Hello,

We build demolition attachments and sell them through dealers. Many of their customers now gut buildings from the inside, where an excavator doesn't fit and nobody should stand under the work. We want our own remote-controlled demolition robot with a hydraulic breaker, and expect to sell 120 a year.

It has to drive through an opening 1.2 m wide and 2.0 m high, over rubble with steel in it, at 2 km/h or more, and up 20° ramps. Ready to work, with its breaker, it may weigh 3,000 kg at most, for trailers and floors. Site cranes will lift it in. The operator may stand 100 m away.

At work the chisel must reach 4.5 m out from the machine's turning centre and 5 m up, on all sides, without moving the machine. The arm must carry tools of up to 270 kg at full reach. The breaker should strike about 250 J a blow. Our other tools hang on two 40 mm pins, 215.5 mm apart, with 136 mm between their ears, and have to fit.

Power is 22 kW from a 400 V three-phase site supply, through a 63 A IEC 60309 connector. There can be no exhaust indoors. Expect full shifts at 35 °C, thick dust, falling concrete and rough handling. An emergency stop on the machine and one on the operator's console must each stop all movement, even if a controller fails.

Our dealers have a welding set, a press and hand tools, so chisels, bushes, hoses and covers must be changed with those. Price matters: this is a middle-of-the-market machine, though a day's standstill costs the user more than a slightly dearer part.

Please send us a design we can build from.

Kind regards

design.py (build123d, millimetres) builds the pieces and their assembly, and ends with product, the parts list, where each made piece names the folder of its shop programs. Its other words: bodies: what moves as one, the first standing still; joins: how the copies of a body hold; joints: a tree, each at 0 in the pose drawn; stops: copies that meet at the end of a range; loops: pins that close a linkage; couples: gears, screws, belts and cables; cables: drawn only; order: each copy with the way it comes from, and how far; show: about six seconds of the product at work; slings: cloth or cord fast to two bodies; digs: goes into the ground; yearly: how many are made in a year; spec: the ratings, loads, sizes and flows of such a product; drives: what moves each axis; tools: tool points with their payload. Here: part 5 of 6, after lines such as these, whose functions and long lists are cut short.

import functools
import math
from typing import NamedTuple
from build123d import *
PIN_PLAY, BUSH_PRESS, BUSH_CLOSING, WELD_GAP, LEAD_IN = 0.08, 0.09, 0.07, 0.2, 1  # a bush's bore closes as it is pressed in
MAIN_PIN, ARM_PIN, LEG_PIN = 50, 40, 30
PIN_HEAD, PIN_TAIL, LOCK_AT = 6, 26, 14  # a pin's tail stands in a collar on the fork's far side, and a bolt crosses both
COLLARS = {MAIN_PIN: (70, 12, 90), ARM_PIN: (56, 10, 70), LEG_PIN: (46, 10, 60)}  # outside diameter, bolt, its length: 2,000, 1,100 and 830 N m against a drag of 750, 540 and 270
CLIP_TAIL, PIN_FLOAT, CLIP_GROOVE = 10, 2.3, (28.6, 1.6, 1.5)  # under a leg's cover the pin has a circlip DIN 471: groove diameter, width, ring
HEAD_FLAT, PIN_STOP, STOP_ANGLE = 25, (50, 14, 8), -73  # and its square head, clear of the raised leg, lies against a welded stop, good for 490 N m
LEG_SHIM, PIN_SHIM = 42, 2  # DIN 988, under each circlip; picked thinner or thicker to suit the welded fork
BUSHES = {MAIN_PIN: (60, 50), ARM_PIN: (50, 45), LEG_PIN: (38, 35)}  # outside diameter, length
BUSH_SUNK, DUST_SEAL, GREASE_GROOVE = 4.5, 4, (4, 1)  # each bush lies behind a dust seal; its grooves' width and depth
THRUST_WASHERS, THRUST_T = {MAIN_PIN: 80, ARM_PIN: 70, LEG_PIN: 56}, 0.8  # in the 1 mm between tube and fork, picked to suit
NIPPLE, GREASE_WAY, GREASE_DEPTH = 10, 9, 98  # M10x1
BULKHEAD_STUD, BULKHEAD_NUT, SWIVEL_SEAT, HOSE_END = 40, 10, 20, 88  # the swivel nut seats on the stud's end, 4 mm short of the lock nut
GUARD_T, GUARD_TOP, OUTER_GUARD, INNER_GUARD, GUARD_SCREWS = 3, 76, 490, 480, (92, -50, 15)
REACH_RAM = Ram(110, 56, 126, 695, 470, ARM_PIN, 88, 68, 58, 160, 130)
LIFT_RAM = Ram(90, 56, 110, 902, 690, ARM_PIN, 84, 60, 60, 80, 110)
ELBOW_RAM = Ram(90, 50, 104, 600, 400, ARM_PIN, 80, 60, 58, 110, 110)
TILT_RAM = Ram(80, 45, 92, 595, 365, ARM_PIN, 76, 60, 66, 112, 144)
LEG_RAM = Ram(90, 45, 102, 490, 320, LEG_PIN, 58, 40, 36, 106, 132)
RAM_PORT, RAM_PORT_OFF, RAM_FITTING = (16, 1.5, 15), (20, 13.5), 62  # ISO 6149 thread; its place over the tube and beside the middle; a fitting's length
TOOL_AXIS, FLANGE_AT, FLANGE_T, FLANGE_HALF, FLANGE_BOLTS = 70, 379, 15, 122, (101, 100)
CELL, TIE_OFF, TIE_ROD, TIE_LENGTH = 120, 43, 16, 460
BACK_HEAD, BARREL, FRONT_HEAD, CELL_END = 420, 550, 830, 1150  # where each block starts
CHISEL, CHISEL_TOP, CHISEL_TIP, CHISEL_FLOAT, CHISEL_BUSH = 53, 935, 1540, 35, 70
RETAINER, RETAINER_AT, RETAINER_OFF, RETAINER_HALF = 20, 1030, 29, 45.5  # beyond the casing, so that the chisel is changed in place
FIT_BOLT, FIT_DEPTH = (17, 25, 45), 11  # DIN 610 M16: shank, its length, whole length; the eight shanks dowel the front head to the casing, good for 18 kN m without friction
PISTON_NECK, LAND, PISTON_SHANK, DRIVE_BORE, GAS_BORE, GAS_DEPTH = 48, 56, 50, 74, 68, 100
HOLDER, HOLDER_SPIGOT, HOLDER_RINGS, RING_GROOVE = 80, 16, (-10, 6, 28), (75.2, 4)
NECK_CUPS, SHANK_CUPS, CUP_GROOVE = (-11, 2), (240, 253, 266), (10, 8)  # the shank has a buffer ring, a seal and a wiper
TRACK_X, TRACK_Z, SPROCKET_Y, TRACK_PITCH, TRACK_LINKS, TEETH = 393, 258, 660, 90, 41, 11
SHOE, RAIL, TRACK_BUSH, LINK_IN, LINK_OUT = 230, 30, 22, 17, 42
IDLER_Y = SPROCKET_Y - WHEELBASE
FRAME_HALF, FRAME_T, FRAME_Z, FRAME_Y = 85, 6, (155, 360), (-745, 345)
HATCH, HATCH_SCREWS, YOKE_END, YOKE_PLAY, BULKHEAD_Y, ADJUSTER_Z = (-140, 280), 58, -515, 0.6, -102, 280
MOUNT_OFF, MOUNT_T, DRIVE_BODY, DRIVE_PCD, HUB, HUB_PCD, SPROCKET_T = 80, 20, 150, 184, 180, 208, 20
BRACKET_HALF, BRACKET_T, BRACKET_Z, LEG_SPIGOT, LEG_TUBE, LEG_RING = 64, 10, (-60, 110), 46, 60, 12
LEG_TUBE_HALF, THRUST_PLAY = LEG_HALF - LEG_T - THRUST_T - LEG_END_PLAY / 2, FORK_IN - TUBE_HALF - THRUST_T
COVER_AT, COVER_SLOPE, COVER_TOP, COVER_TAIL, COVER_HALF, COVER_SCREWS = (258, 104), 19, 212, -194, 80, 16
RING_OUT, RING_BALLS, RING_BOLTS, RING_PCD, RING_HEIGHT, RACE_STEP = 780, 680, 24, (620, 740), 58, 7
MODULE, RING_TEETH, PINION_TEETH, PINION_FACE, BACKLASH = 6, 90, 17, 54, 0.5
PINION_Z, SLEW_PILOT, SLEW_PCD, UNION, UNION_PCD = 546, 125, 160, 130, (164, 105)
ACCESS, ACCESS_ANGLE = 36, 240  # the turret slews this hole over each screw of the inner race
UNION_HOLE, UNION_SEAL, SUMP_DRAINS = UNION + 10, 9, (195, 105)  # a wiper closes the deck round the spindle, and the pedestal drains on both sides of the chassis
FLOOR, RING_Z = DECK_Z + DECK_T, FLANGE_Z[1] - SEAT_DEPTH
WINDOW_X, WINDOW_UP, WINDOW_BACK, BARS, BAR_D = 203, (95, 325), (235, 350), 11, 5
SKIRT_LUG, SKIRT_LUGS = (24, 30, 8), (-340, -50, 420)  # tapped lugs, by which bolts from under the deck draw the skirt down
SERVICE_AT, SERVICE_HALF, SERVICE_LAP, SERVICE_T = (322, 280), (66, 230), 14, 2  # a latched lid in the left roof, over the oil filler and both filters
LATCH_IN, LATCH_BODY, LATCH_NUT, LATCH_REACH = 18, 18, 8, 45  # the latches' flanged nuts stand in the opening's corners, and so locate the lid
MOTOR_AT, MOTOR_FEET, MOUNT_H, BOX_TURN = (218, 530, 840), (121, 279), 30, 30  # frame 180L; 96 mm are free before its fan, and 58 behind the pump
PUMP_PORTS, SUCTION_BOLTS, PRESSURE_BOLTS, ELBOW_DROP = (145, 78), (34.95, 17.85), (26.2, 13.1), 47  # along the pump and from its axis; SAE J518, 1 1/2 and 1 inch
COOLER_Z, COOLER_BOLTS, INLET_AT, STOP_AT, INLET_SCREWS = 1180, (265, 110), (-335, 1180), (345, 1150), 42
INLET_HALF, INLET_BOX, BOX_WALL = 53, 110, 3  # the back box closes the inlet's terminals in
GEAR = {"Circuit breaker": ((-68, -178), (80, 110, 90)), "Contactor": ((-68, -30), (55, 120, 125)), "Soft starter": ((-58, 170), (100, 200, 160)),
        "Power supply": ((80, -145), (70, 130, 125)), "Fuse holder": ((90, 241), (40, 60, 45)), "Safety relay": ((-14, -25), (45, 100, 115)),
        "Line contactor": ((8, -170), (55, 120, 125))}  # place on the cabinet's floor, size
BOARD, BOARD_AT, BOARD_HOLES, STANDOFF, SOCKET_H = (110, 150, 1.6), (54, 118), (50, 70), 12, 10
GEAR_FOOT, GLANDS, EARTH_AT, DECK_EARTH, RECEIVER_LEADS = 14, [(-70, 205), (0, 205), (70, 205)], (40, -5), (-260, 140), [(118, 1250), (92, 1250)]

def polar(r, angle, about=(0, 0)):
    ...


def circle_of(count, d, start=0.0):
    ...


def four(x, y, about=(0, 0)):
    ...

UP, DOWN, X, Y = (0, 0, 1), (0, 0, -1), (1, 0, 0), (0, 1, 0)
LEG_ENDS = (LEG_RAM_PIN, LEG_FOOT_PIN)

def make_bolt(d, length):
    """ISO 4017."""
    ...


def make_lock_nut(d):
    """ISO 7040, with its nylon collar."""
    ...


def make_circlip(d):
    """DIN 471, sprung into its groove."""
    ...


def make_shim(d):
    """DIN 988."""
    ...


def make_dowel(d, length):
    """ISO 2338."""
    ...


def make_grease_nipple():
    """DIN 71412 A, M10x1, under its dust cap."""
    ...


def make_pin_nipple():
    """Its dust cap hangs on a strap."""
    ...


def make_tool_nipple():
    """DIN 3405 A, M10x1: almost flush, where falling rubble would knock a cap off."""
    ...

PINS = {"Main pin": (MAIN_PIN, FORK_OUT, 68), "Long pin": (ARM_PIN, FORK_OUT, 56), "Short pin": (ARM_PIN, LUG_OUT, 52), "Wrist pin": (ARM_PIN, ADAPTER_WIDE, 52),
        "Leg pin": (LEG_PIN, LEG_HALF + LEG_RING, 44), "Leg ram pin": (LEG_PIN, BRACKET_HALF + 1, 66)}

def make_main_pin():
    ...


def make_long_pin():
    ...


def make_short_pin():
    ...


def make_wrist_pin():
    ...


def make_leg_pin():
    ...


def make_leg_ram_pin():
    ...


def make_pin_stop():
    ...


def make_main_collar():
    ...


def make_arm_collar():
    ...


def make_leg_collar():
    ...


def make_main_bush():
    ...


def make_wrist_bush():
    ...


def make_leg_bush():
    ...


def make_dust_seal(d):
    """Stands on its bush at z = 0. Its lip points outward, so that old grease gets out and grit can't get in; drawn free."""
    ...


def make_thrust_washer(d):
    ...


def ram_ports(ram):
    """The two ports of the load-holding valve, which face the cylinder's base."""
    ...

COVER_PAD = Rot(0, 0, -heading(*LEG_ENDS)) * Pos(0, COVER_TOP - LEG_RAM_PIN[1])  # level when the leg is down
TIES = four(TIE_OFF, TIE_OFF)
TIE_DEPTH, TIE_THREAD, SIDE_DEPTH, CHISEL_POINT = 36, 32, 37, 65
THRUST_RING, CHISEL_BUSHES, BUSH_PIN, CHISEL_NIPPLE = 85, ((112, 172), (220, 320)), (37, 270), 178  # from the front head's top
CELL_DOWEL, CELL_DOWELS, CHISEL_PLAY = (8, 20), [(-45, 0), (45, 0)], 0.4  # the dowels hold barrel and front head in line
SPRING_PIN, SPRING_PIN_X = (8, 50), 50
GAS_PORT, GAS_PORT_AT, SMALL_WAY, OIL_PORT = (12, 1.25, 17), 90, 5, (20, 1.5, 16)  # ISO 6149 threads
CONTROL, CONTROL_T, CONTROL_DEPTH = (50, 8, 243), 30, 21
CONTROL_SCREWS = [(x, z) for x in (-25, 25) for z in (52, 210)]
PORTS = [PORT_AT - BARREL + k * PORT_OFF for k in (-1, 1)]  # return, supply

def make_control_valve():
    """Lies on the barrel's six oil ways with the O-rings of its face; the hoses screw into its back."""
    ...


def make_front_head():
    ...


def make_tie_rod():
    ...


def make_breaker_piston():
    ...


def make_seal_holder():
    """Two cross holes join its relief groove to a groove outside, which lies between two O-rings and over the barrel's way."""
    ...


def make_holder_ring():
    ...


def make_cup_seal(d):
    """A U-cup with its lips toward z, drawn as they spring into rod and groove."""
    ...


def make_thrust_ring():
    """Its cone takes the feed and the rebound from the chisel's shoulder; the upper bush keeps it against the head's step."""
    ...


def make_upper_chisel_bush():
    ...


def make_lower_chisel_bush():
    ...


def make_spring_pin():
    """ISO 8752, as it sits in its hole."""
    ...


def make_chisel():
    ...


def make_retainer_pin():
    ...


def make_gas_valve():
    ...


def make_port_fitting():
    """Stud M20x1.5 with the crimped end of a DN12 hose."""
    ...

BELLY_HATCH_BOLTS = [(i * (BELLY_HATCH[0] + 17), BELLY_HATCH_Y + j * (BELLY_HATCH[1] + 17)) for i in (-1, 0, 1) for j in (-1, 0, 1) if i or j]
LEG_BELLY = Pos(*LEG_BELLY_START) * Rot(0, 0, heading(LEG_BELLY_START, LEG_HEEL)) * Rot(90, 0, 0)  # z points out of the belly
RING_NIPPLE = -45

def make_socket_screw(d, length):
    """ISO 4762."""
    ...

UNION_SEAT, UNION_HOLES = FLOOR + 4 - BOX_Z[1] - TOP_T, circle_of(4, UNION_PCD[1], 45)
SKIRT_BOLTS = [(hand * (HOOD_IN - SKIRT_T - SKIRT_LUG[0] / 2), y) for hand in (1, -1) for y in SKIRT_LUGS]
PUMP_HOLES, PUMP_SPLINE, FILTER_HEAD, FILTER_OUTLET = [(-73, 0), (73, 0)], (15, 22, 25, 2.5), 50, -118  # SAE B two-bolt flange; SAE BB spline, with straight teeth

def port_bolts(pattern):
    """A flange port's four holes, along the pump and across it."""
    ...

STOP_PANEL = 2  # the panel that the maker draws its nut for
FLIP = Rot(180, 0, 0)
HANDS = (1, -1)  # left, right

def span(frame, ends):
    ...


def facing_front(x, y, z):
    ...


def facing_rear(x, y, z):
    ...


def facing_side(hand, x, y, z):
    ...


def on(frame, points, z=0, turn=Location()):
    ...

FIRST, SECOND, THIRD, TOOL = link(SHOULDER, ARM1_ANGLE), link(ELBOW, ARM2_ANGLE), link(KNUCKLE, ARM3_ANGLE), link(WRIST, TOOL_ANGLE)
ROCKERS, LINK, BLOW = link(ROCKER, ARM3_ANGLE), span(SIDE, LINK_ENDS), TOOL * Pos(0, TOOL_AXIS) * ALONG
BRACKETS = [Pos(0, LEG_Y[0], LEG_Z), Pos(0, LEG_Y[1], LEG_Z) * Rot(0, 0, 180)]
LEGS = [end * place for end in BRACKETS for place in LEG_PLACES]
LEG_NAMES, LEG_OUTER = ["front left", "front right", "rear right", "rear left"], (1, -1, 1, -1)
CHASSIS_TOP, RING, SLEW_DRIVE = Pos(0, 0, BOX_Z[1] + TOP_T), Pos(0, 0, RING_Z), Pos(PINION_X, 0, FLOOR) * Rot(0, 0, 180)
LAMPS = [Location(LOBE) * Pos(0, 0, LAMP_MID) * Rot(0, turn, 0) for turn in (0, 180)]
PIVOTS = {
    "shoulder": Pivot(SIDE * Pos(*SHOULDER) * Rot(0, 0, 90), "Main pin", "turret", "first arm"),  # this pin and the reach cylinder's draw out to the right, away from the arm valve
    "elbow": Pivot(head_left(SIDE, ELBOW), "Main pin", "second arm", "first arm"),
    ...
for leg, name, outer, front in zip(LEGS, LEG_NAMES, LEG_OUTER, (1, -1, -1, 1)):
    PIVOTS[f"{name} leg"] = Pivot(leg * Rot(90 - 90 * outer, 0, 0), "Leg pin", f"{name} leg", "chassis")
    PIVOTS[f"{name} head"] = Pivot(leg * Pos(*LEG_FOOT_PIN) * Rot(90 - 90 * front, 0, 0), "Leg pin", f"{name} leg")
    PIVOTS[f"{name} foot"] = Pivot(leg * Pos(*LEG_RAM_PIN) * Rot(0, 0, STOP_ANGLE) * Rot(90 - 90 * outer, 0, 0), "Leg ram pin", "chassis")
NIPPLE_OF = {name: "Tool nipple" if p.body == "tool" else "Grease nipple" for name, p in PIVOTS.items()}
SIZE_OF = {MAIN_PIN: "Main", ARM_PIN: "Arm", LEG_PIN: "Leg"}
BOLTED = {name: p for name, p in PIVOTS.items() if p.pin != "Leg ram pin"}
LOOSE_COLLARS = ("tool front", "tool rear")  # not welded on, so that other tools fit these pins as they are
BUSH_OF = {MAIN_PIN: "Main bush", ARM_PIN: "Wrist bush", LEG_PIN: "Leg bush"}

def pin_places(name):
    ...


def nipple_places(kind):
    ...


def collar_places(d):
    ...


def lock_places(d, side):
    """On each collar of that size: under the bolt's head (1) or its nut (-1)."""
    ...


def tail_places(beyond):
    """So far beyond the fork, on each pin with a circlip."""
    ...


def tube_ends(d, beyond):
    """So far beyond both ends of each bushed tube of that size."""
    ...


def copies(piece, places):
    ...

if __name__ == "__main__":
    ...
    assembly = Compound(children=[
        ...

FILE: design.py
        BLOW * Pos(0, 0, FRONT_HEAD) * make_front_head(),  # Front head-1
        *copies(make_tie_rod(), on(BLOW, TIES, FRONT_HEAD + 28, FLIP)),  # Tie rod
        *copies(make_lock_nut(16), on(BLOW, TIES, BACK_HEAD, FLIP)),  # Tie rod nut
        BLOW * Pos(0, 0, BARREL) * make_breaker_piston(),  # Breaker piston-1
        BLOW * Pos(0, 0, BARREL) * make_seal_holder(),  # Seal holder-1
        *copies(make_holder_ring(), [BLOW * Pos(0, 0, BARREL + z + RING_GROOVE[1] / 2) for z in HOLDER_RINGS]),  # Holder ring
        *copies(make_cup_seal(PISTON_NECK), [BLOW * Pos(0, 0, BARREL + NECK_CUPS[0] + CUP_GROOVE[1]) * FLIP, BLOW * Pos(0, 0, BARREL + NECK_CUPS[1])]),  # Neck seal
        BLOW * Pos(0, 0, BARREL + SHANK_CUPS[0] + CUP_GROOVE[1]) * FLIP * make_cup_seal(PISTON_SHANK),  # Buffer ring-1
        BLOW * Pos(0, 0, BARREL + SHANK_CUPS[1] + CUP_GROOVE[1]) * FLIP * make_cup_seal(PISTON_SHANK),  # Shank seal-1
        BLOW * Pos(0, 0, BARREL + SHANK_CUPS[2]) * make_cup_seal(PISTON_SHANK),  # Shank wiper-1
        *copies(make_dowel(*CELL_DOWEL), on(BLOW, CELL_DOWELS, FRONT_HEAD - CELL_DOWEL[1] / 2)),  # Cell dowel
        BLOW * Pos(0, 0, FRONT_HEAD + THRUST_RING) * make_thrust_ring(),  # Thrust ring-1
        BLOW * Pos(0, 0, BARREL) * make_control_valve(),  # Control valve-1
        *copies(make_socket_screw(10, 45), [BLOW * facing_front(x, -CELL / 2 - CONTROL_T, BARREL + z) for x, z in CONTROL_SCREWS]),  # Control valve screw
        BLOW * Pos(0, 0, FRONT_HEAD + CHISEL_BUSHES[0][0]) * make_upper_chisel_bush(),  # Upper chisel bush-1
        BLOW * Pos(0, 0, FRONT_HEAD + CHISEL_BUSHES[1][0]) * make_lower_chisel_bush(),  # Lower chisel bush-1
        BLOW * Pos(0, 0, CHISEL_TOP) * make_chisel(),  # Chisel-1
        TOOL * Pos(RETAINER_AT, TOOL_AXIS + RETAINER_OFF) * make_retainer_pin(),  # Retainer pin-1
        *copies(make_spring_pin(), [*(BLOW * facing_rear(k * SPRING_PIN_X, CELL / 2 - 1, RETAINER_AT) for k in (-1, 1)), BLOW * facing_side(1, SPRING_PIN[1] / 2, BUSH_PIN[0], FRONT_HEAD + BUSH_PIN[1])]),  # Spring pin
        BLOW * facing_rear(0, CELL / 2, FRONT_HEAD + CHISEL_NIPPLE) * make_grease_nipple(),  # Chisel nipple-1
        BLOW * facing_rear(0, CELL / 2, BACK_HEAD + GAS_PORT_AT) * make_gas_valve(),  # Gas valve-1
        *copies(make_port_fitting(), [BLOW * facing_front(0, -CELL / 2 - CONTROL_T, BARREL + z) for z in PORTS]),  # Port fitting
        # pivots
        *copies(make_main_pin(), pin_places("Main pin")),  # Main pin
        *copies(make_long_pin(), pin_places("Long pin")),  # Long pin
        *copies(make_short_pin(), pin_places("Short pin")),  # Short pin
        *copies(make_wrist_pin(), pin_places("Wrist pin")),  # Wrist pin
        *copies(make_leg_pin(), pin_places("Leg pin")),  # Leg pin
        *copies(make_leg_ram_pin(), pin_places("Leg ram pin")),  # Leg ram pin
        *copies(make_main_collar(), collar_places(MAIN_PIN)),  # Main collar
        *copies(make_arm_collar(), collar_places(ARM_PIN)),  # Arm collar

        *copies(make_leg_collar(), collar_places(LEG_PIN)),  # Leg collar
        *copies(make_bolt(*COLLARS[MAIN_PIN][1:]), lock_places(MAIN_PIN, 1)),  # Main pin bolt
        *copies(make_bolt(*COLLARS[ARM_PIN][1:]), lock_places(ARM_PIN, 1)),  # Arm pin bolt
        *copies(make_bolt(*COLLARS[LEG_PIN][1:]), lock_places(LEG_PIN, 1)),  # Leg pin bolt
        *copies(make_lock_nut(COLLARS[MAIN_PIN][1]), lock_places(MAIN_PIN, -1)),  # Main pin nut
        *copies(make_lock_nut(COLLARS[ARM_PIN][1]), lock_places(ARM_PIN, -1)),  # Arm pin nut
        *copies(make_lock_nut(COLLARS[LEG_PIN][1]), lock_places(LEG_PIN, -1)),  # Leg pin nut
        *copies(make_pin_stop(), [place * Pos(HEAD_FLAT + WELD_GAP, 0, BRACKET_HALF) for place in pin_places("Leg ram pin")]),  # Pin stop
        *copies(make_shim(LEG_PIN), tail_places(PIN_SHIM)),  # Leg shim
        *copies(make_circlip(LEG_PIN), tail_places(PIN_FLOAT + CLIP_GROOVE[2])),  # Leg circlip
        *copies(make_main_bush(), tube_ends(MAIN_PIN, -BUSH_SUNK)),  # Main bush
        *copies(make_wrist_bush(), tube_ends(ARM_PIN, -BUSH_SUNK)),  # Wrist bush
        *copies(make_leg_bush(), tube_ends(LEG_PIN, -BUSH_SUNK)),  # Leg bush
        *copies(make_dust_seal(MAIN_PIN), tube_ends(MAIN_PIN, -BUSH_SUNK)),  # Main dust seal
        *copies(make_dust_seal(ARM_PIN), tube_ends(ARM_PIN, -BUSH_SUNK)),  # Arm dust seal
        *copies(make_dust_seal(LEG_PIN), tube_ends(LEG_PIN, -BUSH_SUNK)),  # Leg dust seal
        *copies(make_thrust_washer(MAIN_PIN), tube_ends(MAIN_PIN, THRUST_PLAY)),  # Main thrust washer
        *copies(make_thrust_washer(ARM_PIN), tube_ends(ARM_PIN, THRUST_PLAY)),  # Arm thrust washer
        *copies(make_thrust_washer(LEG_PIN), tube_ends(LEG_PIN, THRUST_PLAY)),  # Leg thrust washer
        *copies(make_pin_nipple(), nipple_places("Grease nipple")),  # Grease nipple
        *copies(make_tool_nipple(), nipple_places("Tool nipple")),  # Tool nipple
        RING * Rot(0, 0, RING_NIPPLE) * facing_side(1, RING_OUT / 2, 0, (RING_HEIGHT + RACE_STEP) / 2) * make_grease_nipple(),  # Ring nipple-1
    ])


# ---------------------------------------------------------------- the product

YELLOW, DARK, BLACK, S355 = "#f2b81c paint", "#34373e paint", "#24262d paint", "structural steel S355"


def made(material, finish, *names):
    return {name: {"folder": name.lower().replace(" ", "_"), "material": material, "finish": finish} for name in names}


def standard(code, *names, finish="zinc steel"):
    return {name: {"bought": code, "finish": finish} for name in names}


def bought(what, grams, finish=DARK, material="steel", **more):
    return {"bought": what, "material": material, "finish": finish, "grams": grams, **more}


def thread(male, d, pitch, starts, way, length):
    return [{"male": male, "d": d, "pitch": pitch, "from": list(s), "to": list(Vector(s) + Vector(way) * length)} for s in starts]


def tapped(d, points, z, way, length):
    return thread(False, d, {3: 0.5, 5: 0.8, 6: 1, 8: 1.25, 10: 1.5, 12: 1.75, 16: 2}[d], [(*p, z) for p in points], way, length)


def stud(d, pitch, length, start=0):
    return thread(True, d, pitch, [(0, 0, start)], DOWN, length)


def cylinder(name, ram, grams, barrel_threads=(), rod_threads=(), rod_finish="chrome"):
    what = f"hydraulic cylinder {ram.bore}/{ram.rod} x {ram.stroke} with load-holding valve, eye ends for {ram.pin} mm pins, 250 bar"
    return {f"{name} barrel": bought(what, grams[0], BLACK, threads=list(barrel_threads)), f"{name} rod": bought(what, grams[1], rod_finish, "steel, hard chromed", threads=list(rod_threads))}


def port_threads(ram):
    return thread(False, *RAM_PORT[:2], ram_ports(ram), X, RAM_PORT[2])


def guard_threads(x, top):
    return thread(False, 8, 1.25, [(x, top, k * GUARD_SCREWS[2]) for k in (-1, 1)], (0, -1, 0), 16)


def point(place):
    return [round(v, 3) for v in place.position]


def toward(frame, x, y, z):
    return [round(v, 5) for v in ((frame * Pos(x, y, z)).position - frame.position).normalized()]


TRAVEL_DRIVE = "planetary travel drive gearbox 37:1 with 18 cm3 piston motor and parking brake, 1.8 kN m"
SLEW_RING = f"four-point ball bearing slewing ring {RING_OUT} x 65, internal teeth m{MODULE} z{RING_TEETH}, sealed"
SLEW_MOTOR = "orbital hydraulic motor 400 cm3 with spring-applied brake and cross-port reliefs, splined shaft 8 x 36 x 42, 850 N m"
ROTARY_UNION = "hydraulic rotary union, 4 ways (pressure, return, load sense, drain), with 6-way slip ring"
MAIN_MOTOR = "IEC induction motor 180L on feet, with SAE B pump flange and splined hollow shaft, 22 kW, 1470 rpm, 400 V 42 A, with thermistors"
MAIN_PUMP = "load-sensing axial piston pump 45 cm3, SAE B flange, splined shaft, 60 L/min at 190 bar"
STOP_BUTTON = "emergency stop button 22 mm, 40 mm head, twist release, 2 NC"
WORK_LAMP = "LED work lamp 24 V 40 W, 140 mm"
SIDE_HANDLE = "side-wall rotary operator with 8 mm square shaft, red on yellow, padlockable, IP65"
LID_LATCH = "quarter-turn cam latch M22 x 18, slotted, with cranked clamping tongue 45"
LINE_CLIP = "P-clip 12 mm, band 15 wide, rubber-lined steel, M6"

# Bolts and screws without a lock nut go in with thread-locking compound, and those in the tank with sealant; neither is listed
PIECES = {
    **made(S355, DARK, "Chassis floor", "Chassis side", "Chassis top", "Cross beam", "Pedestal drum", "Pedestal flange", "Pedestal gusset", "Outer bracket plate", "Inner bracket plate",
           "Bracket floor", "Bracket top", "Bracket tie", "Eye plate", "Blade lug", "Blade eye", "Leg tube", "Bracket sleeve", "Left frame half", "Right frame half", "Guide rail", "Track bulkhead", "Track end plate", "Drive mount",
           "Mount gusset", "Mount web", "Chain guide", "Slide shoe", "Leg side", "Leg back", "Leg belly", "Leg end", "Leg foot", "Leg boss", "Deck",
           "Track diaphragm", "Track arch", "Belly hatch", "Leg collar", "Pin stop", "Skirt lug"),
    **made("mild steel S235", DARK, "Chassis hatch", "Track hatch", "Slot rib", "Slot back", "Left skirt", "Right skirt", "Rear frame", "Cooler rail", "Stand", "Tank stand", "Ballast", "Tank trough", "Tank side", "Tank gauge side", "Gauge pad",
           "Tank lid", "Tank baffle", "Tank boss", "Cleaning cover", "Suction spigot", "Stand lug", "Cabinet trough", "Cabinet side", "Cabinet switch side", "Cabinet rim", "Cabinet lid", "Lamp bar"),
    **made("mild steel S235", BLACK, "Outer guard", "Inner guard"),
    **made("mild steel S235", YELLOW, "Leg belly cover", "Leg cover", "Leg cover lid", "Slot wall", "Lamp bracket", "Top cover", "Roof stay", "Roof bracket", "Receiver tray", "Service lid",
           "Coupling shelf", "Coupling bulkhead", "Hose loop", "Strap post", "Hose strap"),
    **made(S355, YELLOW, "Cheek", "Lifting eye", "Toe boss", "First arm side", "First arm web", "Main tube", "Ear sleeve", "Guard sleeve", "Second arm left side", "Second arm right side", "Second arm top",
           "Second arm belly", "Fork boss", "Lug boss", "Third arm side", "Third arm top", "Third arm belly", "Wrist tube", "Rocker", "Rocker boss", "Rocker ram boss", "Link web",
           "Adapter left side", "Adapter right side", "Adapter web", "Adapter cover", "Adapter boss", "Adapter tube", "Bracket ear", "Breaker flange", "Bracket gusset", "Casing gusset",
           "Casing side", "Casing back", "Casing belly", "Main collar", "Arm collar"),
    **made("ASA", "#f2b81c plastic", "Left hood", "Right hood", "Rear cover"),
    **made("alloy steel 42CrMo4", YELLOW, "Main pin", "Long pin", "Short pin", "Wrist pin", "Back head", "Front head"),
    **made("case-hardening steel 16MnCr5", YELLOW, "Breaker barrel"),
    **made("alloy steel 42CrMo4", "steel", "Breaker piston", "Seal holder", "Thrust ring", "Upper chisel bush", "Lower chisel bush", "Retainer pin"),
    **made("alloy steel 42CrMo4", DARK, "Leg pin", "Leg ram pin"),
    **made("alloy steel 42CrMo4", "blackened steel", "Chisel", "Tie rod"),
    **made("phosphor bronze", "bronze", "Main bush", "Wrist bush", "Leg bush"),
    **made("steel C45", DARK, "Sprocket"),
    **made("mild steel S235", "zinc steel", "Pinion washer", "Casing shim", "Torque arm"),
    **made("case-hardening steel 16MnCr5", "steel", "Slew pinion"),
    **made("FR4", "green", "Controller board"),
    **made("rubber NBR", "black rubber", "Cleaning gasket"),
    **standard("ISO4017 M6x10", "Belly cover bolt", "Deck earth bolt"),
    **standard("ISO4017 M8x12", "Cooler bolt"),
    **standard("ISO4017 M8x16", "Chassis hatch bolt", "Stand bolt", "Strap bolt"),
    **standard("ISO4017 M8x35", "Skirt bolt"),
    **standard("ISO4017 M8x55", "Hose clamp bolt", "Cable clamp bolt"),
    **standard("ISO4017 M8x60", "Return clamp bolt"),
    **standard("ISO4017 M10x16", "Belly hatch bolt"),
    **standard("ISO4017 M10x25", "Chassis valve bolt"),
    **standard("ISO4017 M10x30", "Deck bolt"),
    **standard("ISO4762 M10x20", "Union spindle bolt"),
    **standard("ISO4762 M16x20", "Torque pin", finish="blackened steel"),
    **standard("ISO7089 M16", "Outer race washer"),
    **standard("ISO4017 M12x25", "Roller bolt", finish=DARK),
    **standard("ISO4017 M12x30", "Union body bolt", "Pinion bolt", finish="blackened steel"),
    **standard("ISO4017 M12x35", "Travel motor bolt", "Sprocket bolt", "Slew motor bolt", "Pump bolt", finish="blackened steel"),
    "Casing bolt": bought("hexagon fit bolt DIN 610 M16 x 45, shank 17 k6, grade 10.9", 110, YELLOW, threads=stud(16, 2, FIT_BOLT[2] - FIT_BOLT[1], -FIT_BOLT[1])),
    **standard("ISO4017 M16x35", "Adjuster bolt"),
    **standard("ISO4017 M16x55", "Outer race bolt", "Ballast bolt", finish="blackened steel"),
    **standard("ISO4017 M16x55", "Flange bolt", finish=YELLOW),
    **standard("ISO4017 M16x180", "Cross bolt", finish=YELLOW),
    **standard("ISO4762 M10x45", "Control valve screw", finish="blackened steel"),
    **standard("ISO4762 M16x80", "Inner race screw", finish="blackened steel"),
    **{f"{SIZE_OF[d]} pin bolt": {"bought": f"ISO4017 M{bolt}x{length}", "finish": "zinc steel"} for d, (_, bolt, length) in COLLARS.items()},
    **{f"{SIZE_OF[d]} pin nut": {"bought": f"ISO7040 M{bolt}", "finish": "zinc steel"} for d, (_, bolt, _) in COLLARS.items()},
    **standard("ISO2338 8x20", "Cell dowel", finish="steel"),
    **standard("ISO4762 M10x65", "Pressure filter screw", finish="blackened steel"),
    **standard("ISO4762 M12x30", "Elbow screw", finish="blackened steel"),
    **standard("ORING 75x3", "Holder ring", finish="black rubber"),
    **standard("ISO4017 M6x16", "Earth stud", "Filter bolt", "Cleaning cover bolt"),
    **standard("ISO4017 M6x16", "Lamp bolt", finish="blackened steel"),
    **standard("ISO7040 M6", "Lamp nut", "Line clip nut", finish="blackened steel"),
    **standard("ISO4032 M6", "Earth nut"),
    **standard("ISO7040 M12", "Motor nut"),
    **standard("ISO7040 M16", "Flange nut", "Cross nut", "Tie rod nut", finish=YELLOW),
    **standard("ISO7380 M3x6", "Board screw"),
    **standard("ISO7380 M3x8", "Standoff screw"),
    **standard("ISO7380 M5x16", "Switchgear screw"),
    **standard("CLINCH M6", "Tray nut", "Cover nut", "Top cover nut", "Isolator nut", "Lamp bracket nut", "Roof nut", "Wall nut"),
    **standard("ISO7380 M6x10", "Lamp bracket screw", "Tray screw"),
    **standard("ISO7380 M6x10", "Track hatch screw", finish="blackened steel"),
    **standard("ISO7380 M6x12", "Cabinet lid screw", "Wall screw"),
    **standard("ISO7380 M6x20", "Inlet screw"),
    **standard("ISO7380 M6x16", "Isolator screw", "Receiver screw", "Cover screw", "Top cover screw", "Line clip screw"),
    **standard("ISO7380 M8x16", "Leg cover screw", finish=YELLOW),
    **standard("ISO7380 M8x16", "Guard screw", finish="blackened steel"),
    "Leg circlip": bought(f"shaft circlip DIN 471 {LEG_PIN} x {CLIP_GROOVE[2]}, groove {CLIP_GROOVE[0]} x {CLIP_GROOVE[1]}", 3, "blackened steel", "spring steel"),
    "Leg shim": bought(f"shim ring DIN 988 {LEG_PIN} x {LEG_SHIM} x {PIN_SHIM}", 10.5, "steel"),
    **{f"{SIZE_OF[d]} dust seal": bought(f"pivot pin dust wiper {d} x {outside} x {DUST_SEAL}, press-in, polyurethane", grams, "black rubber", "TPE polyurethane, 93 shore A")
       for (d, (outside, _)), grams in zip(BUSHES.items(), (3, 2.5, 1.6))},
    **{f"{SIZE_OF[d]} thrust washer": bought(f"bronze thrust washer {d} x {outside} x {THRUST_T}", grams, "bronze", "phosphor bronze") for (d, outside), grams in zip(THRUST_WASHERS.items(), (21, 18, 12))},
    **{name: bought("grease nipple M10x1, DIN 71412 A, straight, with dust cap", 7, "black plastic", threads=stud(NIPPLE, 1, 5.5)) for name in ("Grease nipple", "Ring nipple", "Gear nipple", "Chisel nipple")},
    "Tool nipple": bought("flush grease nipple M10x1, DIN 3405 A", 5, "zinc steel", threads=stud(NIPPLE, 1, 5.5)),
    **cylinder("Reach", REACH_RAM, (24000, 15000)),
    **cylinder("Lift", LIFT_RAM, (25000, 18500), port_threads(LIFT_RAM), rod_finish=BLACK),  # the eye is painted, and the rod under the bellows chromed
    **cylinder("Elbow", ELBOW_RAM, (13500, 10500), port_threads(ELBOW_RAM), rod_finish=BLACK),
    **cylinder("Tilt", TILT_RAM, (11500, 9000), port_threads(TILT_RAM) + guard_threads(GUARD_SCREWS[0], GUARD_TOP - GUARD_T), guard_threads(TILT_RAM.closed + GUARD_SCREWS[1], GUARD_TOP - 2 * GUARD_T - 1)),
    **cylinder("Leg", LEG_RAM, (10200, 6800), thread(False, 8, 1.25, [point(COVER_PAD * Pos(k * COVER_SCREWS, 0)) for k in (-1, 1)], toward(COVER_PAD, 0, -1, 0), 16)),
    "Lift bellows": bought("cylinder bellows 168 x 850, coated cloth, with a zip", 450, "black fabric", "fabric"),
    "Elbow bellows": bought("cylinder bellows 146 x 480, coated cloth, with a zip and a strap at the rod's cuff", 250, "black fabric", "fabric"),
    "Lift band": bought("worm-drive hose clip 110-130", 45, "stainless steel", "stainless steel", flexible=True),
    "Rod band": bought("worm-drive hose clip 60-80", 30, "stainless steel", "stainless steel", flexible=True),
    "Ram fitting": bought("stud adapter M16x1.5 with crimped hose end DN10", 130, "zinc steel", threads=stud(*RAM_PORT[:2], 11)),
    "Elbow band": bought("worm-drive hose clip 100-120", 40, "blackened steel", "stainless steel", flexible=True),
    "Track chain": bought(f"steel track chain, pitch {TRACK_PITCH}, {TRACK_LINKS} links, with {SHOE} mm grouser shoes", 105000, "#3c4048 paint"),
    "Travel motor": bought(TRAVEL_DRIVE, 15000, threads=tapped(12, circle_of(8, DRIVE_PCD, 22.5), MOUNT_T - MOUNT_OFF, UP, 17)),
    "Travel hub": bought(TRAVEL_DRIVE, 14000, threads=tapped(12, circle_of(8, HUB_PCD, 22.5), -SPROCKET_T / 2, DOWN, 20)),
    "Roller shaft": bought("sealed track roller 124 x 158", 1200, threads=[t for k in (-1, 1) for t in tapped(12, [(0, 0)], k * (FRAME_HALF - FRAME_T), (0, 0, -k), 24)]),
    "Roller shell": bought("sealed track roller 124 x 158", 5000),
    "Idler yoke": bought("sealed track idler 272 with slide blocks and yoke", 7000, threads=thread(False, 20, 2.5, [(YOKE_END - IDLER_Y, ADJUSTER_Z - TRACK_Z, 0)], (-1, 0, 0), 24)),
    "Idler wheel": bought("sealed track idler 272 with slide blocks and yoke", 14000),
    "Track adjuster": bought("track adjuster: grease cylinder with caged recoil spring, 24 kN preload", 10000, threads=stud(20, 2.5, 20) + tapped(16, [(0, 0)], BULKHEAD_Y - YOKE_END, DOWN, 28)),
    "Chassis valve": bought("proportional hydraulic valve bank, 6 sections, CAN, 24 V, load sensing, for tracks and outriggers", 21000),
    "Arm valve": bought("proportional hydraulic valve bank, 6 sections, CAN, 24 V, load sensing with a shuttle for a second bank, with relief, dump valve, tool pressure limit and pressure sensors", 24000),
    "Slew inner race": bought(SLEW_RING, 55000, "steel"),
    "Slew outer race": bought(SLEW_RING, 46000, "#4a4a48 paint", threads=tapped(16, circle_of(RING_BOLTS, RING_PCD[1], 180 / RING_BOLTS), RING_HEIGHT + RACE_STEP, DOWN, 36)
                              + thread(False, NIPPLE, 1, [(*polar(RING_OUT / 2, RING_NIPPLE), (RING_HEIGHT + RACE_STEP) / 2)], (*polar(-1, RING_NIPPLE), 0), 9)),
    "Slew motor": bought(SLEW_MOTOR, 24000),
    "Slew shaft": bought(SLEW_MOTOR, 2600, "steel", threads=tapped(12, [(0, 0)], PINION_Z - FLOOR + 1, UP, 30)),
    "Union body": bought(ROTARY_UNION, 14000),
    "Union spindle": bought(ROTARY_UNION, 11000, "steel", threads=tapped(10, UNION_HOLES, UNION_SEAT, DOWN, 18)),
    "Access plug": bought(f"push-in blanking plug for a {ACCESS} mm hole", 18, "black rubber", "rubber NBR"),
    "Union seal": bought(f"press-in wiper ring {UNION} x {UNION_HOLE} x {UNION_SEAL}/12, NBR", 19, "black rubber", "rubber NBR"),
    "Grease fitting": bought("stud adapter M10x1 with crimped grease hose end DN4", 25, "zinc steel", threads=stud(NIPPLE, 1, 8)),
    "Motor": bought(MAIN_MOTOR, 167000, "#3a5a8c paint", "cast iron", threads=tapped(12, PUMP_HOLES, 0, DOWN, 24)),
    "Motor shaft": bought(MAIN_MOTOR, 1700, "steel"),
    "Pump": bought(MAIN_PUMP, 19000, material="cast iron", threads=thread(False, 12, 1.75, [(x, -PUMP_PORTS[1], z) for z, x in port_bolts(SUCTION_BOLTS)], Y, 20)
                   + thread(False, 10, 1.5, [(x, PUMP_PORTS[1], z) for z, x in port_bolts(PRESSURE_BOLTS)], (0, -1, 0), 20)),
    "Suction elbow": bought("flange elbow SAE 1 1/2 inch, 90 degrees, with O-ring and crimped hose end DN38", 1500, "zinc steel"),
    "Pump shaft": bought(MAIN_PUMP, 420, "steel"),
    "Motor mount": bought("rubber buffer mount 50 x 30 M12, studs 16 and 37 mm", 220, "black rubber", threads=stud(12, 1.75, 16) + thread(True, 12, 1.75, [(0, 0, MOUNT_H)], UP, 37)),
    "Pressure filter": bought("hydraulic pressure filter 10 um, 80 L/min, 250 bar, flange-mounted SAE 1 inch, with clogging indicator", 5500, "#b3261e paint"),
    "Oil cooler": bought("hydraulic oil cooler 8 kW with fan 24 V 150 W", 14000, "black paint", "aluminium"),
    "Return filter": bought("tank-top return filter 25 um, 100 L/min, with dip tube", 1800, "aluminium", "aluminium"),
    "Breather": bought("filler breather M24x1.5", 120, "black plastic", "PA6", threads=stud(24, 1.5, 10)),
    "Drain plug": bought("screw plug DIN908 M22x1.5, steel, hexagon socket 10", 51, "zinc steel", threads=stud(22, 1.5, 14)),
    "Sealing ring": bought("flat sealing ring DIN 7603 22 x 27 x 1.5, copper, for M22", 2.48, "copper", "copper"),
    "Drain fitting": bought("stud adapter M22x1.5 with crimped hose end DN10", 150, "zinc steel", threads=stud(22, 1.5, 12)),
    "Line clip": bought(LINE_CLIP, 10.1, "zinc steel", "zinc steel"),
    "Line clip liner": bought(LINE_CLIP, 1.8, "black rubber", "rubber", flexible=True),
    "Window trim": bought("clip-on edge trim for 3 mm sheet, by the metre", 110, "black rubber", "rubber EPDM"),
    "Gauge trim": bought("clip-on edge trim for 4 to 5 mm sheet, by the metre", 35, "black rubber", "rubber EPDM"),
    "Level gauge": bought("oil level gauge 127 with level and temperature switch", 220, "aluminium", "aluminium"),
    "Banjo bolt": bought("banjo bolt M10x1 x 35, with its seals", 25, "zinc steel", threads=stud(10, 1, 35)),
    **{name: bought(what, grams, "light grey plastic", "PA6-GF30 V0", threads=tapped(5, [(0, k * (GEAR[name][1][1] / 2 + 8)) for k in (-1, 1)], 0, UP, GEAR_FOOT)) for name, what, grams in (
        ("Circuit breaker", "motor circuit breaker and switch-disconnector 400 V 63 A, 3 poles, with phase monitor, terminal covers and side drive", 1100),
        *((name, "safety contactor 400 V 50 A AC-3, coil 24 V, with mirror contact", 950) for name in ("Contactor", "Line contactor")),
        ("Soft starter", "soft starter 400 V 22 kW 45 A with overload relay", 2300), ("Power supply", "power supply 400 V to 24 V 20 A, 480 W", 1500),
        ("Fuse holder", "fuse holder 400 V, 2 poles, with two fuses 10 x 38 gG 6 A", 120),
        ("Safety relay", "two-channel safety relay 24 V, PL e, with cross-fault detection, monitored reset, feedback loop and 4 enabling paths 8 A, each of two force-guided contacts", 340))},
    "Standoff": bought("hexagon standoff M3 x 12, female-female, 5.5 across flats, brass", 2.11, "brass", "brass", threads=tapped(3, [(0, 0)], 0, UP, STANDOFF / 2) + tapped(3, [(0, 0)], STANDOFF, DOWN, STANDOFF / 2)),
    "Cover sleeve": bought("flanged spacer sleeve for M6, 11 x 4.3, flange 18 x 1", 4, "zinc steel"),
    "Cabinet gasket": bought("self-adhesive EPDM foam strip 10 x 3", 8, "black rubber", "foam"),
    "Lid spacer": bought("spacer washer 6.4 x 12 x 2", 1.3, "zinc steel"),
    "Earth washer": bought("toothed lock washer DIN 6798 A 6.4", 0.4, "zinc steel", "spring steel"),
    "Grommet": bought("rubber grommet for a 16 mm hole, 16 x 8, 6 mm panel", 2, "black rubber", "rubber EPDM"),
    **{name: bought("cable gland M32 x 1.5, long thread, nylon, IP68, with an insert to suit its cables", 30, "black plastic", "PA6", threads=stud(32, 1.5, 11)) for name in ("Gland", "Inlet gland")},
    "Inlet box": bought("back box for an IEC 60309 panel flange, IP67, with gaskets, four M6 inserts and an M32 entry", 380, "light grey plastic", "PA6 V0",
                        threads=tapped(6, four(INLET_SCREWS, INLET_SCREWS), 0, UP, 14) + thread(False, 32, 1.5, [(0, 0, INLET_BOX)], DOWN, 11)),
    "Isolator base": bought(SIDE_HANDLE, 110, "yellow plastic", "PA6"),
    "Isolator handle": bought(SIDE_HANDLE, 65, "red plastic", "PA6"),
    "Lid latch": bought(LID_LATCH, 50, "black paint", "zinc", threads=stud(22, 1.5, LATCH_BODY)),
    "Lid latch nut": bought(LID_LATCH, 10, "zinc steel", threads=thread(False, 22, 1.5, [(0, 0, -SERVICE_T)], DOWN, LATCH_NUT)),
    "Lid latch tongue": bought(LID_LATCH, 28, "zinc steel"),
    "Gland nut": bought("gland locknut M32 x 1.5, nylon", 6, "black plastic", "PA6", threads=thread(False, 32, 1.5, [(0, 0, 0)], UP, 7)),
    "Power inlet": bought("appliance inlet and connector IEC 60309, 400 V 63 A, 5 poles, IP67", 1900, "#b3261e plastic", "PA6"),
    "Stop button body": bought(STOP_BUTTON, 14, "black plastic", "PA6", threads=stud(22, 1.5, 12.5, -0.5)),
    "Stop button head": bought(STOP_BUTTON, 14, "red plastic", "PA6"),
    "Stop button nut": bought(STOP_BUTTON, 4, "grey plastic", "PA6", threads=thread(False, 22, 1.5, [(0, 0, -STOP_PANEL)], DOWN, 6)),
    "Stop button contacts": bought(STOP_BUTTON, 28, "grey plastic", "PA6"),
    "Lamp": bought(WORK_LAMP, 600, "black paint", "aluminium"),
    "Lamp lens": bought(WORK_LAMP, 90, "chrome", "PC"),
    "Radio receiver": bought("radio remote receiver 2.4 GHz, 24 V, CAN, two-channel stop output and start contact, 150 m, with its matched operator's console with start button and two-channel stop button", 450, "black plastic", "PA6", threads=tapped(6, [(-40, 0), (40, 0)], 0, UP, 16)),
    "Quick coupling": bought("flat-face hydraulic quick coupling 1/2 inch, bulkhead, with hose end", 1100, "zinc steel", threads=stud(27, 2, BULKHEAD_STUD)),
    "Bulkhead nut": bought("bulkhead lock nut M27x2", 43, "zinc steel", threads=thread(False, 27, 2, [(0, 0, 0)], UP, BULKHEAD_NUT)),
    "Hose end": bought("crimped hose end DN16 with swivel nut M27x2", 260, "zinc steel", threads=thread(False, 27, 2, [(0, 0, 0)], UP, SWIVEL_SEAT)),
    **{name: bought("pipe clamp DIN 3015 for 27 mm, with foot and cover plate", 260, "zinc steel") for name in ("Hose clamp", "Cable clamp", "Return clamp")},
    **{name: bought(f"{what} for hydraulic hammers, {d} x {d + CUP_GROOVE[0]} x 7, polyurethane u-cup, high-speed grade", 5.8, "blue", "TPE polyurethane, 93 shore A")
       for name, what, d in (("Neck seal", "rod seal", PISTON_NECK), ("Buffer ring", "back-venting buffer seal", PISTON_SHANK), ("Shank seal", "rod seal", PISTON_SHANK), ("Shank wiper", "dust seal", PISTON_SHANK))},
    "Control valve": bought("pilot-operated 3/2 hydraulic spool valve for hammers, flange-mounted, 20 mm ways, two leak ports to return, 400 L/min peak, 160 bar", 3700, YELLOW,
                            threads=thread(False, *OIL_PORT[:2], [(0, -CELL / 2 - CONTROL_T, z) for z in PORTS], Y, OIL_PORT[2])),
    "Spring pin": bought("slotted spring pin ISO 8752 8 x 50, heavy duty, 42.76 kN", 11, "blackened steel", "spring steel"),
    "Gas valve": bought("nitrogen charging valve M12x1.25", 35, "zinc steel", threads=stud(12, 1.25, 12)),
    "Port fitting": bought("stud adapter M20x1.5 with crimped hose end DN12", 280, "zinc steel", threads=stud(20, 1.5, 12)),
}
PIECES["Front head"]["threads"] = tapped(TIE_ROD, TIES, 0, UP, TIE_DEPTH - 4)
PIECES["Tie rod"]["threads"] = thread(True, TIE_ROD, 2, [(0, 0, 0)], UP, TIE_THREAD) + thread(True, TIE_ROD, 2, [(0, 0, TIE_LENGTH)], DOWN, TIE_THREAD)


def n(name, *numbers):
    """Copies by number; the first, if none is given."""
    return [f"{name}-{k}" for k in numbers or (1,)]


def share(name, each, k=0):
    """The k-th set of so many copies."""
    return n(name, *range(each * k + 1, each * k + each + 1))


def firsts(*names):
    return [f"{name}-1" for name in names]


class PinSet(NamedTuple):
    pin: str
    nipple: str
    keepers: list
    washers: list
    collar: str
    tube: str
    bushes: list
    seals: list


def pin_set(name):
    """The copies that make up a pivot."""
    upto = list(PIVOTS)[:list(PIVOTS).index(name) + 1]
    p = PIVOTS[name]
    d = PINS[p.pin][0]
    size, number = SIZE_OF[d], sum(PIVOTS[q].pin == p.pin for q in upto)
    alike = [BOLTED[q] for q in upto if q in BOLTED and PINS[BOLTED[q].pin][0] == d]
    tube = sum(bool(q.bushed) for q in alike)
    keepers = [f"{size} pin {part}-{len(alike)}" for part in ("bolt", "nut")] if name in BOLTED else [f"{size} {part}-{number}" for part in ("shim", "circlip")]
    washers, bushes, seals = (share(piece, 2, tube - 1) if p.bushed else [] for piece in (f"{size} thrust washer", BUSH_OF[d], f"{size} dust seal"))
    nipple = f"{NIPPLE_OF[name]}-{sum(NIPPLE_OF[q] == NIPPLE_OF[name] for q in upto)}"
    return PinSet(f"{p.pin}-{number}", nipple, keepers, washers, f"{size} collar-{len(alike)}", BUSH_OF[d].replace("bush", f"tube-{tube}"), bushes, seals)


# ---------------------------------------------------------------- order of assembly

LEFT, RIGHT, FRONT, REAR = X, (-1, 0, 0), (0, -1, 0), Y
JOINS = []


def put(what, way=UP, travel=300, **more):
    return [{"put": [what] if isinstance(what, str) else what, "from": list(way), "travel": travel, **more}]


def led(what, *path):
    return [{"put": [what] if isinstance(what, str) else what, "path": [[round(v, 2) for v in move] for move in path]}]


def singly(what, way=UP, travel=300):
    return [step for copy in what for step in put(copy, way, travel)]


def start(*what):
    return [{"put": list(what)}]


def joined(how, what, to, way=UP, travel=300):
    """A step that puts pieces in place and joins each of them to each of to."""
    what, to = ([item] if isinstance(item, str) else item for item in (what, to))
    JOINS.extend([a, b, how] for a in what for b in to)
    return put(what, way, travel)


def weld(what, to, way=UP, travel=300):
    return joined("weld", what, to, way, travel)


def wrapped(how, what, to):
    """A band or a strip of trim that is opened and laid round its seat."""
    JOINS.append([what, to, how])
    return [{"put": [what], "in_place": "opened"}]


def clinched(nuts, sheet, way):
    return joined("press", nuts, sheet, way, 12)


def sides(left, right, travel=200):
    return put(left, LEFT, travel) + put(right, RIGHT, travel)


def weld_sides(pair, plates, travel=200):
    """A left and a right copy, each welded to the plate on its side."""
    return weld(pair[0], plates[0], LEFT, travel) + weld(pair[1], plates[1], RIGHT, travel)


def group(name, *steps):
    return [{"group": name, "steps": [step for part in steps for step in part]}]


def members(steps):
    """All copies that these steps put."""
    return [copy for step in steps for copy in (members(step["steps"]) if "group" in step else step["put"]) if copy[0] != "@"]


def along(frame, x, y, z):
    return list((frame * Pos(x, y, z)).position - frame.position)


def collared(name, seat):
    return weld(pin_set(name).collar, seat, toward(PIVOTS[name].place, 0, 0, -1), 60)


def bushed(*names):
    steps = []
    for name in names:
        pins, place = pin_set(name), PIVOTS[name].place
        steps += [step for rings in (pins.bushes, pins.seals) for ring, k in zip(rings, (-1, 1)) for step in joined("press", ring, pins.tube, toward(place, 0, 0, k), 60)]
    return steps


def pinned(*names, lift=0, washers=FRONT):
    steps = []
    for name in names:
        pins, place, (d, half, _) = pin_set(name), PIVOTS[name].place, PINS[PIVOTS[name].pin]
        head, tail, (first, second) = toward(place, 0, 0, 1), toward(place, 0, 0, -1), pins.keepers
        steps += singly(pins.washers, washers, THRUST_WASHERS[d]) + group(f"{name} pin", start(pins.pin), put(pins.nipple, head, 20))
        steps += led(f"@{name} pin", along(place, 0, 0, 281), (0, -30, 0), (0, 0, lift)) if lift else put(f"@{name} pin", head, 2 * half + PIN_TAIL + 10)
        if name in BOLTED:
            steps += put(pins.collar, tail, 60) if name in LOOSE_COLLARS else []
            steps += put(first, toward(place, *X), COLLARS[d][2] + 5) + put(second, toward(place, *RIGHT), 22)
        else:
            steps += put(first, tail, 15) + joined("snap", second, pins.pin, tail, 15)
    return steps


def leg_bracket(k):
    inner, outer, end = f"Inner bracket plate-{k + 1}", f"Outer bracket plate-{k + 1}", toward(BRACKETS[k], 0, -1, 0)
    webs, steps = n("Bracket floor", k + 1) + n("Bracket top", k + 1), []
    for i in (2 * k, 2 * k + 1):
        out, sleeves = LEG_OUTER[i], share("Bracket sleeve", 2, i)[::LEG_OUTER[i]]
        steps += weld(f"Leg tube-{i + 1}", [inner, outer], toward(LEGS[i], 0, 0, out)) + weld(sleeves[0], inner, toward(LEGS[i], 0, 0, -out))
        steps += weld([sleeves[1], *share("Blade lug", 2, i)], outer, toward(LEGS[i], 0, 0, out)) + weld(f"Pin stop-{i + 1}", outer, toward(LEGS[i], 0, 0, out))
    return group(f"leg bracket {k + 1}", start(inner), weld(webs, inner, end), weld(outer, webs, end), weld(f"Blade eye-{k + 1}", webs[1]), steps) \
        + welded_on(f"@leg bracket {k + 1}", [inner], share("Chassis side", 2) + n("Bracket tie", k + 1, k + 3), end)


def welded_on(name, what, to, way, travel=300):
    JOINS.extend([a, b, "weld"] for a in what for b in to)
    return put(name, way, travel)


def track_frame(k):
    halves, plate_, rails = n("Left frame half", k + 1) + n("Right frame half", k + 1), f"Track end plate-{k + 1}", share("Guide rail", 4, k)
    mount, ribs = f"Drive mount-{k + 1}", share("Mount gusset", 2, k)
    guides = [step for guide, half in zip(share("Chain guide", 2, k), halves) for step in weld(guide, half)]
    return group(f"track frame {k + 1}", start(halves[0]), weld(halves[1], halves[0], RIGHT), weld_sides([rails[:2], rails[2:]], halves), weld(f"Track bulkhead-{k + 1}", halves, DOWN),
                 weld(share("Track diaphragm", 2, k), halves, DOWN), weld(share("Track arch", 2, k), halves, DOWN),
                 weld(plate_, halves, REAR), weld(mount, plate_, REAR), weld(ribs, [mount, plate_], REAR), weld(f"Mount web-{k + 1}", [*ribs, mount, plate_], REAR), guides, weld(f"Slide shoe-{k + 1}", halves)) \
        + welded_on(f"@track frame {k + 1}", [halves[1 - k]], share("Cross beam", 2), (HANDS[k], 0, 0))


def running_gear(k):
    out, inward, rollers = (HANDS[k], 0, 0), (-HANDS[k], 0, 0), share("Roller bolt", 6, k)
    return [*put(n("Travel motor", k + 1) + n("Travel hub", k + 1), out), *singly(share("Travel motor bolt", 8, k), inward, 40),
            *put(f"Sprocket-{k + 1}", out), *put(share("Sprocket bolt", 8, k), out, 120),
            *group(f"idler {k + 1}", start(f"Idler yoke-{k + 1}", f"Idler wheel-{k + 1}"), put(f"Track adjuster-{k + 1}", REAR)), *led(f"@idler {k + 1}", (0, -180, 0), (0, -330, -200), (HANDS[k] * 300, 0, 0)),
            *led(f"Adjuster bolt-{k + 1}", (0, 45, 0), (0, 0, -200)),
            *(step for i in range(3 * k + 1, 3 * k + 4) for step in put(n("Roller shaft", i) + n("Roller shell", i), DOWN, 120)), *sides(rollers[1::2], rollers[::2], 40),
            *put(f"Track hatch-{k + 1}", out, 50), *put(share("Track hatch screw", 2, k), out, 50), {"put": n("Track chain", k + 1), "in_place": "opened"}]


def leg_frame(k):
    leg, plates, belly, back = LEGS[k], share("Leg side", 2, k), f"Leg belly-{k + 1}", f"Leg back-{k + 1}"
    bosses = [step for i, z in enumerate((-1, 1)) for step in weld(share("Leg boss", 4, k)[i::2], plates[i], toward(leg, 0, 0, z))]
    for i, pivot in enumerate(f"{LEG_NAMES[k]} {end}" for end in ("leg", "head")):
        bosses += collared(pivot, share("Leg boss", 2, 2 * k + i)[Plane(PIVOTS[pivot].place).z_dir.dot(Plane(leg).z_dir) < 0])
    return group(f"{LEG_NAMES[k]} leg", start(plates[0]), weld(belly, plates[0], toward(leg, 0, 0, 1)), weld(plates[1], belly, toward(leg, 0, 0, 1)), weld(back, plates),
                 weld(f"Leg end-{k + 1}", plates, toward(leg, 1, 0, 0)), weld(f"Leg foot-{k + 1}", plates, DOWN), bosses,
                 put(f"Leg belly cover-{k + 1}", toward(leg * LEG_BELLY, 0, 0, 1), 30), put(share("Belly cover bolt", 6, k), toward(leg * LEG_BELLY, 0, 0, 1), 30))


def leg_cover(k):
    return group(f"{LEG_NAMES[k]} cover", start(f"Leg cover-{k + 1}"), weld(f"Leg cover lid-{k + 1}", f"Leg cover-{k + 1}")) + put(f"@{LEG_NAMES[k]} cover") + put(share("Leg cover screw", 2, k))


LEG_FRAMES, LEG_COVERS = [leg_frame(k) for k in range(4)], [leg_cover(k) for k in range(4)]
BOX_SIDES = share("Chassis side", 2)

UNDERCARRIAGE = [
    *start("Chassis floor-1"), *weld(BOX_SIDES, "Chassis floor-1"), *weld(share("Cross beam", 2), BOX_SIDES, LEFT, 600),
    *weld(share("Bracket tie", 2), BOX_SIDES), *weld(share("Bracket tie", 2, 1), BOX_SIDES), *weld("Chassis top-1", BOX_SIDES),
    *weld("Pedestal drum-1", "Chassis top-1"), *weld(share("Pedestal gusset", 12), "Pedestal drum-1"), *weld("Pedestal flange-1", ["Pedestal drum-1", *share("Pedestal gusset", 12)]),
    *leg_bracket(0), *leg_bracket(1), *track_frame(0), *track_frame(1), *bushed(*(f"{name} leg" for name in LEG_NAMES)),
    *put("Chassis valve-1"), *put(share("Chassis valve bolt", 4)), *put("Chassis hatch-1"), *put(share("Chassis hatch bolt", 4)), *running_gear(0), *running_gear(1),
    *(step for k, name in enumerate(LEG_NAMES) for step in (
        *put(n("Leg barrel", k + 1) + n("Leg rod", k + 1), toward(span(LEGS[k], LEG_ENDS), 1, 0, 0)), *pinned(f"{name} foot"), *LEG_FRAMES[k], *put(f"@{name} leg", toward(span(LEGS[k], LEG_ENDS), 1, 0, 0), 750),
        *pinned(f"{name} leg", f"{name} head", washers=UP), *LEG_COVERS[k])),
    *put(firsts("Slew inner race", "Slew outer race")), *put(share("Inner race screw", RING_BOLTS)), *put("Ring nipple-1", (*polar(1, RING_NIPPLE), 0), 20),
    *put(firsts("Union body", "Union spindle")), *(step for k, a in enumerate(range(45, 360, 90)) for step in led(f"Union body bolt-{k + 1}", (0, 0, 40), (*polar(40, a), 0), (0, 0, 150))),
    *put("Belly hatch-1", DOWN, 100), *put(share("Belly hatch bolt", len(BELLY_HATCH_BOLTS)), DOWN, 100),
]

CHEEKS, WALLS = share("Cheek", 2), share("Slot wall", 2)
TURRET_FRAME = group(
    "turret frame", start("Deck-1"), weld("Slot back-1", "Deck-1"), weld(CHEEKS, firsts("Deck", "Slot back")), weld_sides(n("Lug boss", 7, 8), CHEEKS), weld_sides(share("Fork boss", 2), CHEEKS),
    collared("shoulder", "Fork boss-1"), collared("reach foot", "Lug boss-7"),
    weld([*share("Slot rib", 2), "Rear frame-1"], "Deck-1"), weld(share("Cooler rail", 2), "Rear frame-1"), weld_sides(WALLS, [[rib, "Slot back-1", "Deck-1"] for rib in share("Slot rib", 2)], 5),
    weld("Eye plate-1", ["Slot back-1", *WALLS]), weld("Lifting eye-2", "Eye plate-1"), weld(share("Tank stand", 2) + share("Stand", 2), "Deck-1"),
    weld_sides(firsts("Left skirt", "Right skirt"), [["Deck-1", rib] for rib in share("Slot rib", 2)], 400), put("Ballast-1", DOWN), put(share("Ballast bolt", 4), UP, 800),
    *(weld(share("Skirt lug", len(SKIRT_LUGS), k), skirt) for k, skirt in enumerate(firsts("Left skirt", "Right skirt"))), put(share("Skirt bolt", len(SKIRT_BOLTS)), DOWN, 50),
    put("Cable clamp-1", DOWN), put(share("Cable clamp bolt", 2), DOWN), joined("snap", share("Grommet", 2), "Slot back-1", FRONT, 40), *(wrapped("clamp", f"Window trim-{k}", WALLS[k - 1]) for k in (1, 2)),
    clinched(share("Tray nut", 2), WALLS[0], LEFT), clinched(share("Top cover nut", 2), "Slot back-1", REAR), clinched(n("Cover nut", 11, 12, 13, 14), "Rear frame-1", FRONT),
    clinched(n("Cover nut", 1, 2), "Left skirt-1", RIGHT), clinched(n("Cover nut", 3, 4, 5), "Rear frame-1", RIGHT), clinched(n("Cover nut", 6, 7), "Right skirt-1", LEFT), clinched(n("Cover nut", 8, 9, 10), "Rear frame-1", LEFT))
SLEW_UNIT = group("slew drive", start("Slew motor-1", "Slew shaft-1"), put("Slew pinion-1", DOWN), put("Pinion washer-1", DOWN), put("Pinion bolt-1", DOWN))
POWER_PACK = group("power pack", start("Motor-1", "Motor shaft-1"), put(firsts("Pump", "Pump shaft"), LEFT), led("Pump bolt-1", (38, 0, 0), (0, -150, 0)), led("Pump bolt-2", (38, 0, 0), (0, 150, 0)),
                   put("Pressure filter-1"), put(share("Pressure filter screw", 4)), put("Suction elbow-2", DOWN), put(share("Elbow screw", 4, 1), DOWN))
TANK_SIDES = firsts("Tank side", "Tank gauge side")
OIL_TANK = group("tank", start("Tank trough-1"), weld(TANK_SIDES, "Tank trough-1"), weld("Gauge pad-1", TANK_SIDES[1], RIGHT, 50), weld("Tank baffle-1", ["Tank trough-1", *TANK_SIDES], UP, 450),
                 weld(["Suction spigot-1", *share("Tank boss", 2), *share("Stand lug", 4)], "Tank trough-1", DOWN), weld("Tank boss-3", "Tank trough-1", REAR), weld("Tank lid-1", ["Tank trough-1", *TANK_SIDES]),
                 put(firsts("Return filter", "Cleaning gasket"), UP, 400), put("Cleaning cover-1"), put(share("Filter bolt", 2) + share("Cleaning cover bolt", 8)), put("Breather-1"),
                 put("Level gauge-1", LEFT), put(share("Banjo bolt", 2), LEFT), put(firsts("Suction elbow", "Sealing ring", "Drain fitting"), DOWN), put(share("Elbow screw", 4) + n("Drain plug"), DOWN), put("Drain fitting-2", REAR))
CABINET_SIDES = firsts("Cabinet side", "Cabinet switch side")
SWITCH_BOX = group("cabinet", start("Cabinet trough-1"), weld(CABINET_SIDES[1], "Cabinet trough-1", RIGHT, 200), clinched(share("Isolator nut", 4), CABINET_SIDES[1], LEFT),
                   weld(CABINET_SIDES[0], "Cabinet trough-1", LEFT, 200), weld(share("Stand lug", 4, 1), "Cabinet trough-1", DOWN), weld("Cabinet rim-1", ["Cabinet trough-1", *CABINET_SIDES]),
                   led(firsts("Soft starter", "Fuse holder"), (0, -30, 5), (0, 0, 300)), led(firsts("Circuit breaker", "Line contactor", "Power supply"), (0, 30, 5), (0, 0, 300)),
                   put(firsts("Contactor", "Safety relay") + share("Standoff", 4)),
                   put([*share("Switchgear screw", 2 * len(GEAR)), *share("Standoff screw", 4), "Earth stud-1"], DOWN),
                   put(firsts("Isolator base", "Isolator handle"), RIGHT, 80), put(share("Isolator screw", 4), RIGHT, 80),
                   put(firsts("Controller board", "Earth washer")), put([*share("Board screw", 4), "Earth nut-1"]),
                   put(share("Gland", 3), FRONT), put(share("Gland", 3, 1), REAR), led(share("Gland nut", 3), (0, 55, 0), (0, 0, 100)), led(share("Gland nut", 3, 1), (0, -55, 0), (0, 0, 100)),
                   joined("glue", "Cabinet gasket-1", "Cabinet rim-1"), put(share("Lid spacer", 6)), put("Cabinet lid-1"), put(share("Cabinet lid screw", 6)))
WORK_LAMPS = [step for k, lamp in enumerate(LAMPS) for step in (
    *group(f"lamp {k + 1}", start(f"Lamp bracket-{k + 1}"), joined("press", share("Lamp bracket nut", 2, k), f"Lamp bracket-{k + 1}", (HANDS[k], 0, 0), 400),
           weld(share("Lamp bar", BARS, k), f"Lamp bracket-{k + 1}", toward(lamp, 0, 0, 1)),
           put(n("Lamp", k + 1) + n("Lamp lens", k + 1), toward(lamp, 0, 0, 1)), put(share("Lamp bolt", 2, k), toward(lamp, 0, 1, 0)),
           *(led(nut, along(lamp, 0, -12, 0), along(lamp, 0, 0, way * 100)) for nut, way in zip(share("Lamp nut", 2, k), (-1, 1)))),
    *put(f"@lamp {k + 1}", (HANDS[k], 0, 0), 400), *put(share("Lamp bracket screw", 2, k), (-HANDS[k], 0, 0), 30))]
UNDER_WALLS = {5: 1, 8: -1, 17: -1, 20: 1}  # ring bolts under the slot's walls, and their side


def ring_fixings(name):
    return singly([f"{name}-{k}" for k in range(1, RING_BOLTS + 1) if k not in UNDER_WALLS], UP, 70) \
        + [step for k, hand in UNDER_WALLS.items() for step in led(f"{name}-{k}", (0, 0, 65), (hand * 40, 0, 0), (0, 0, 900))]
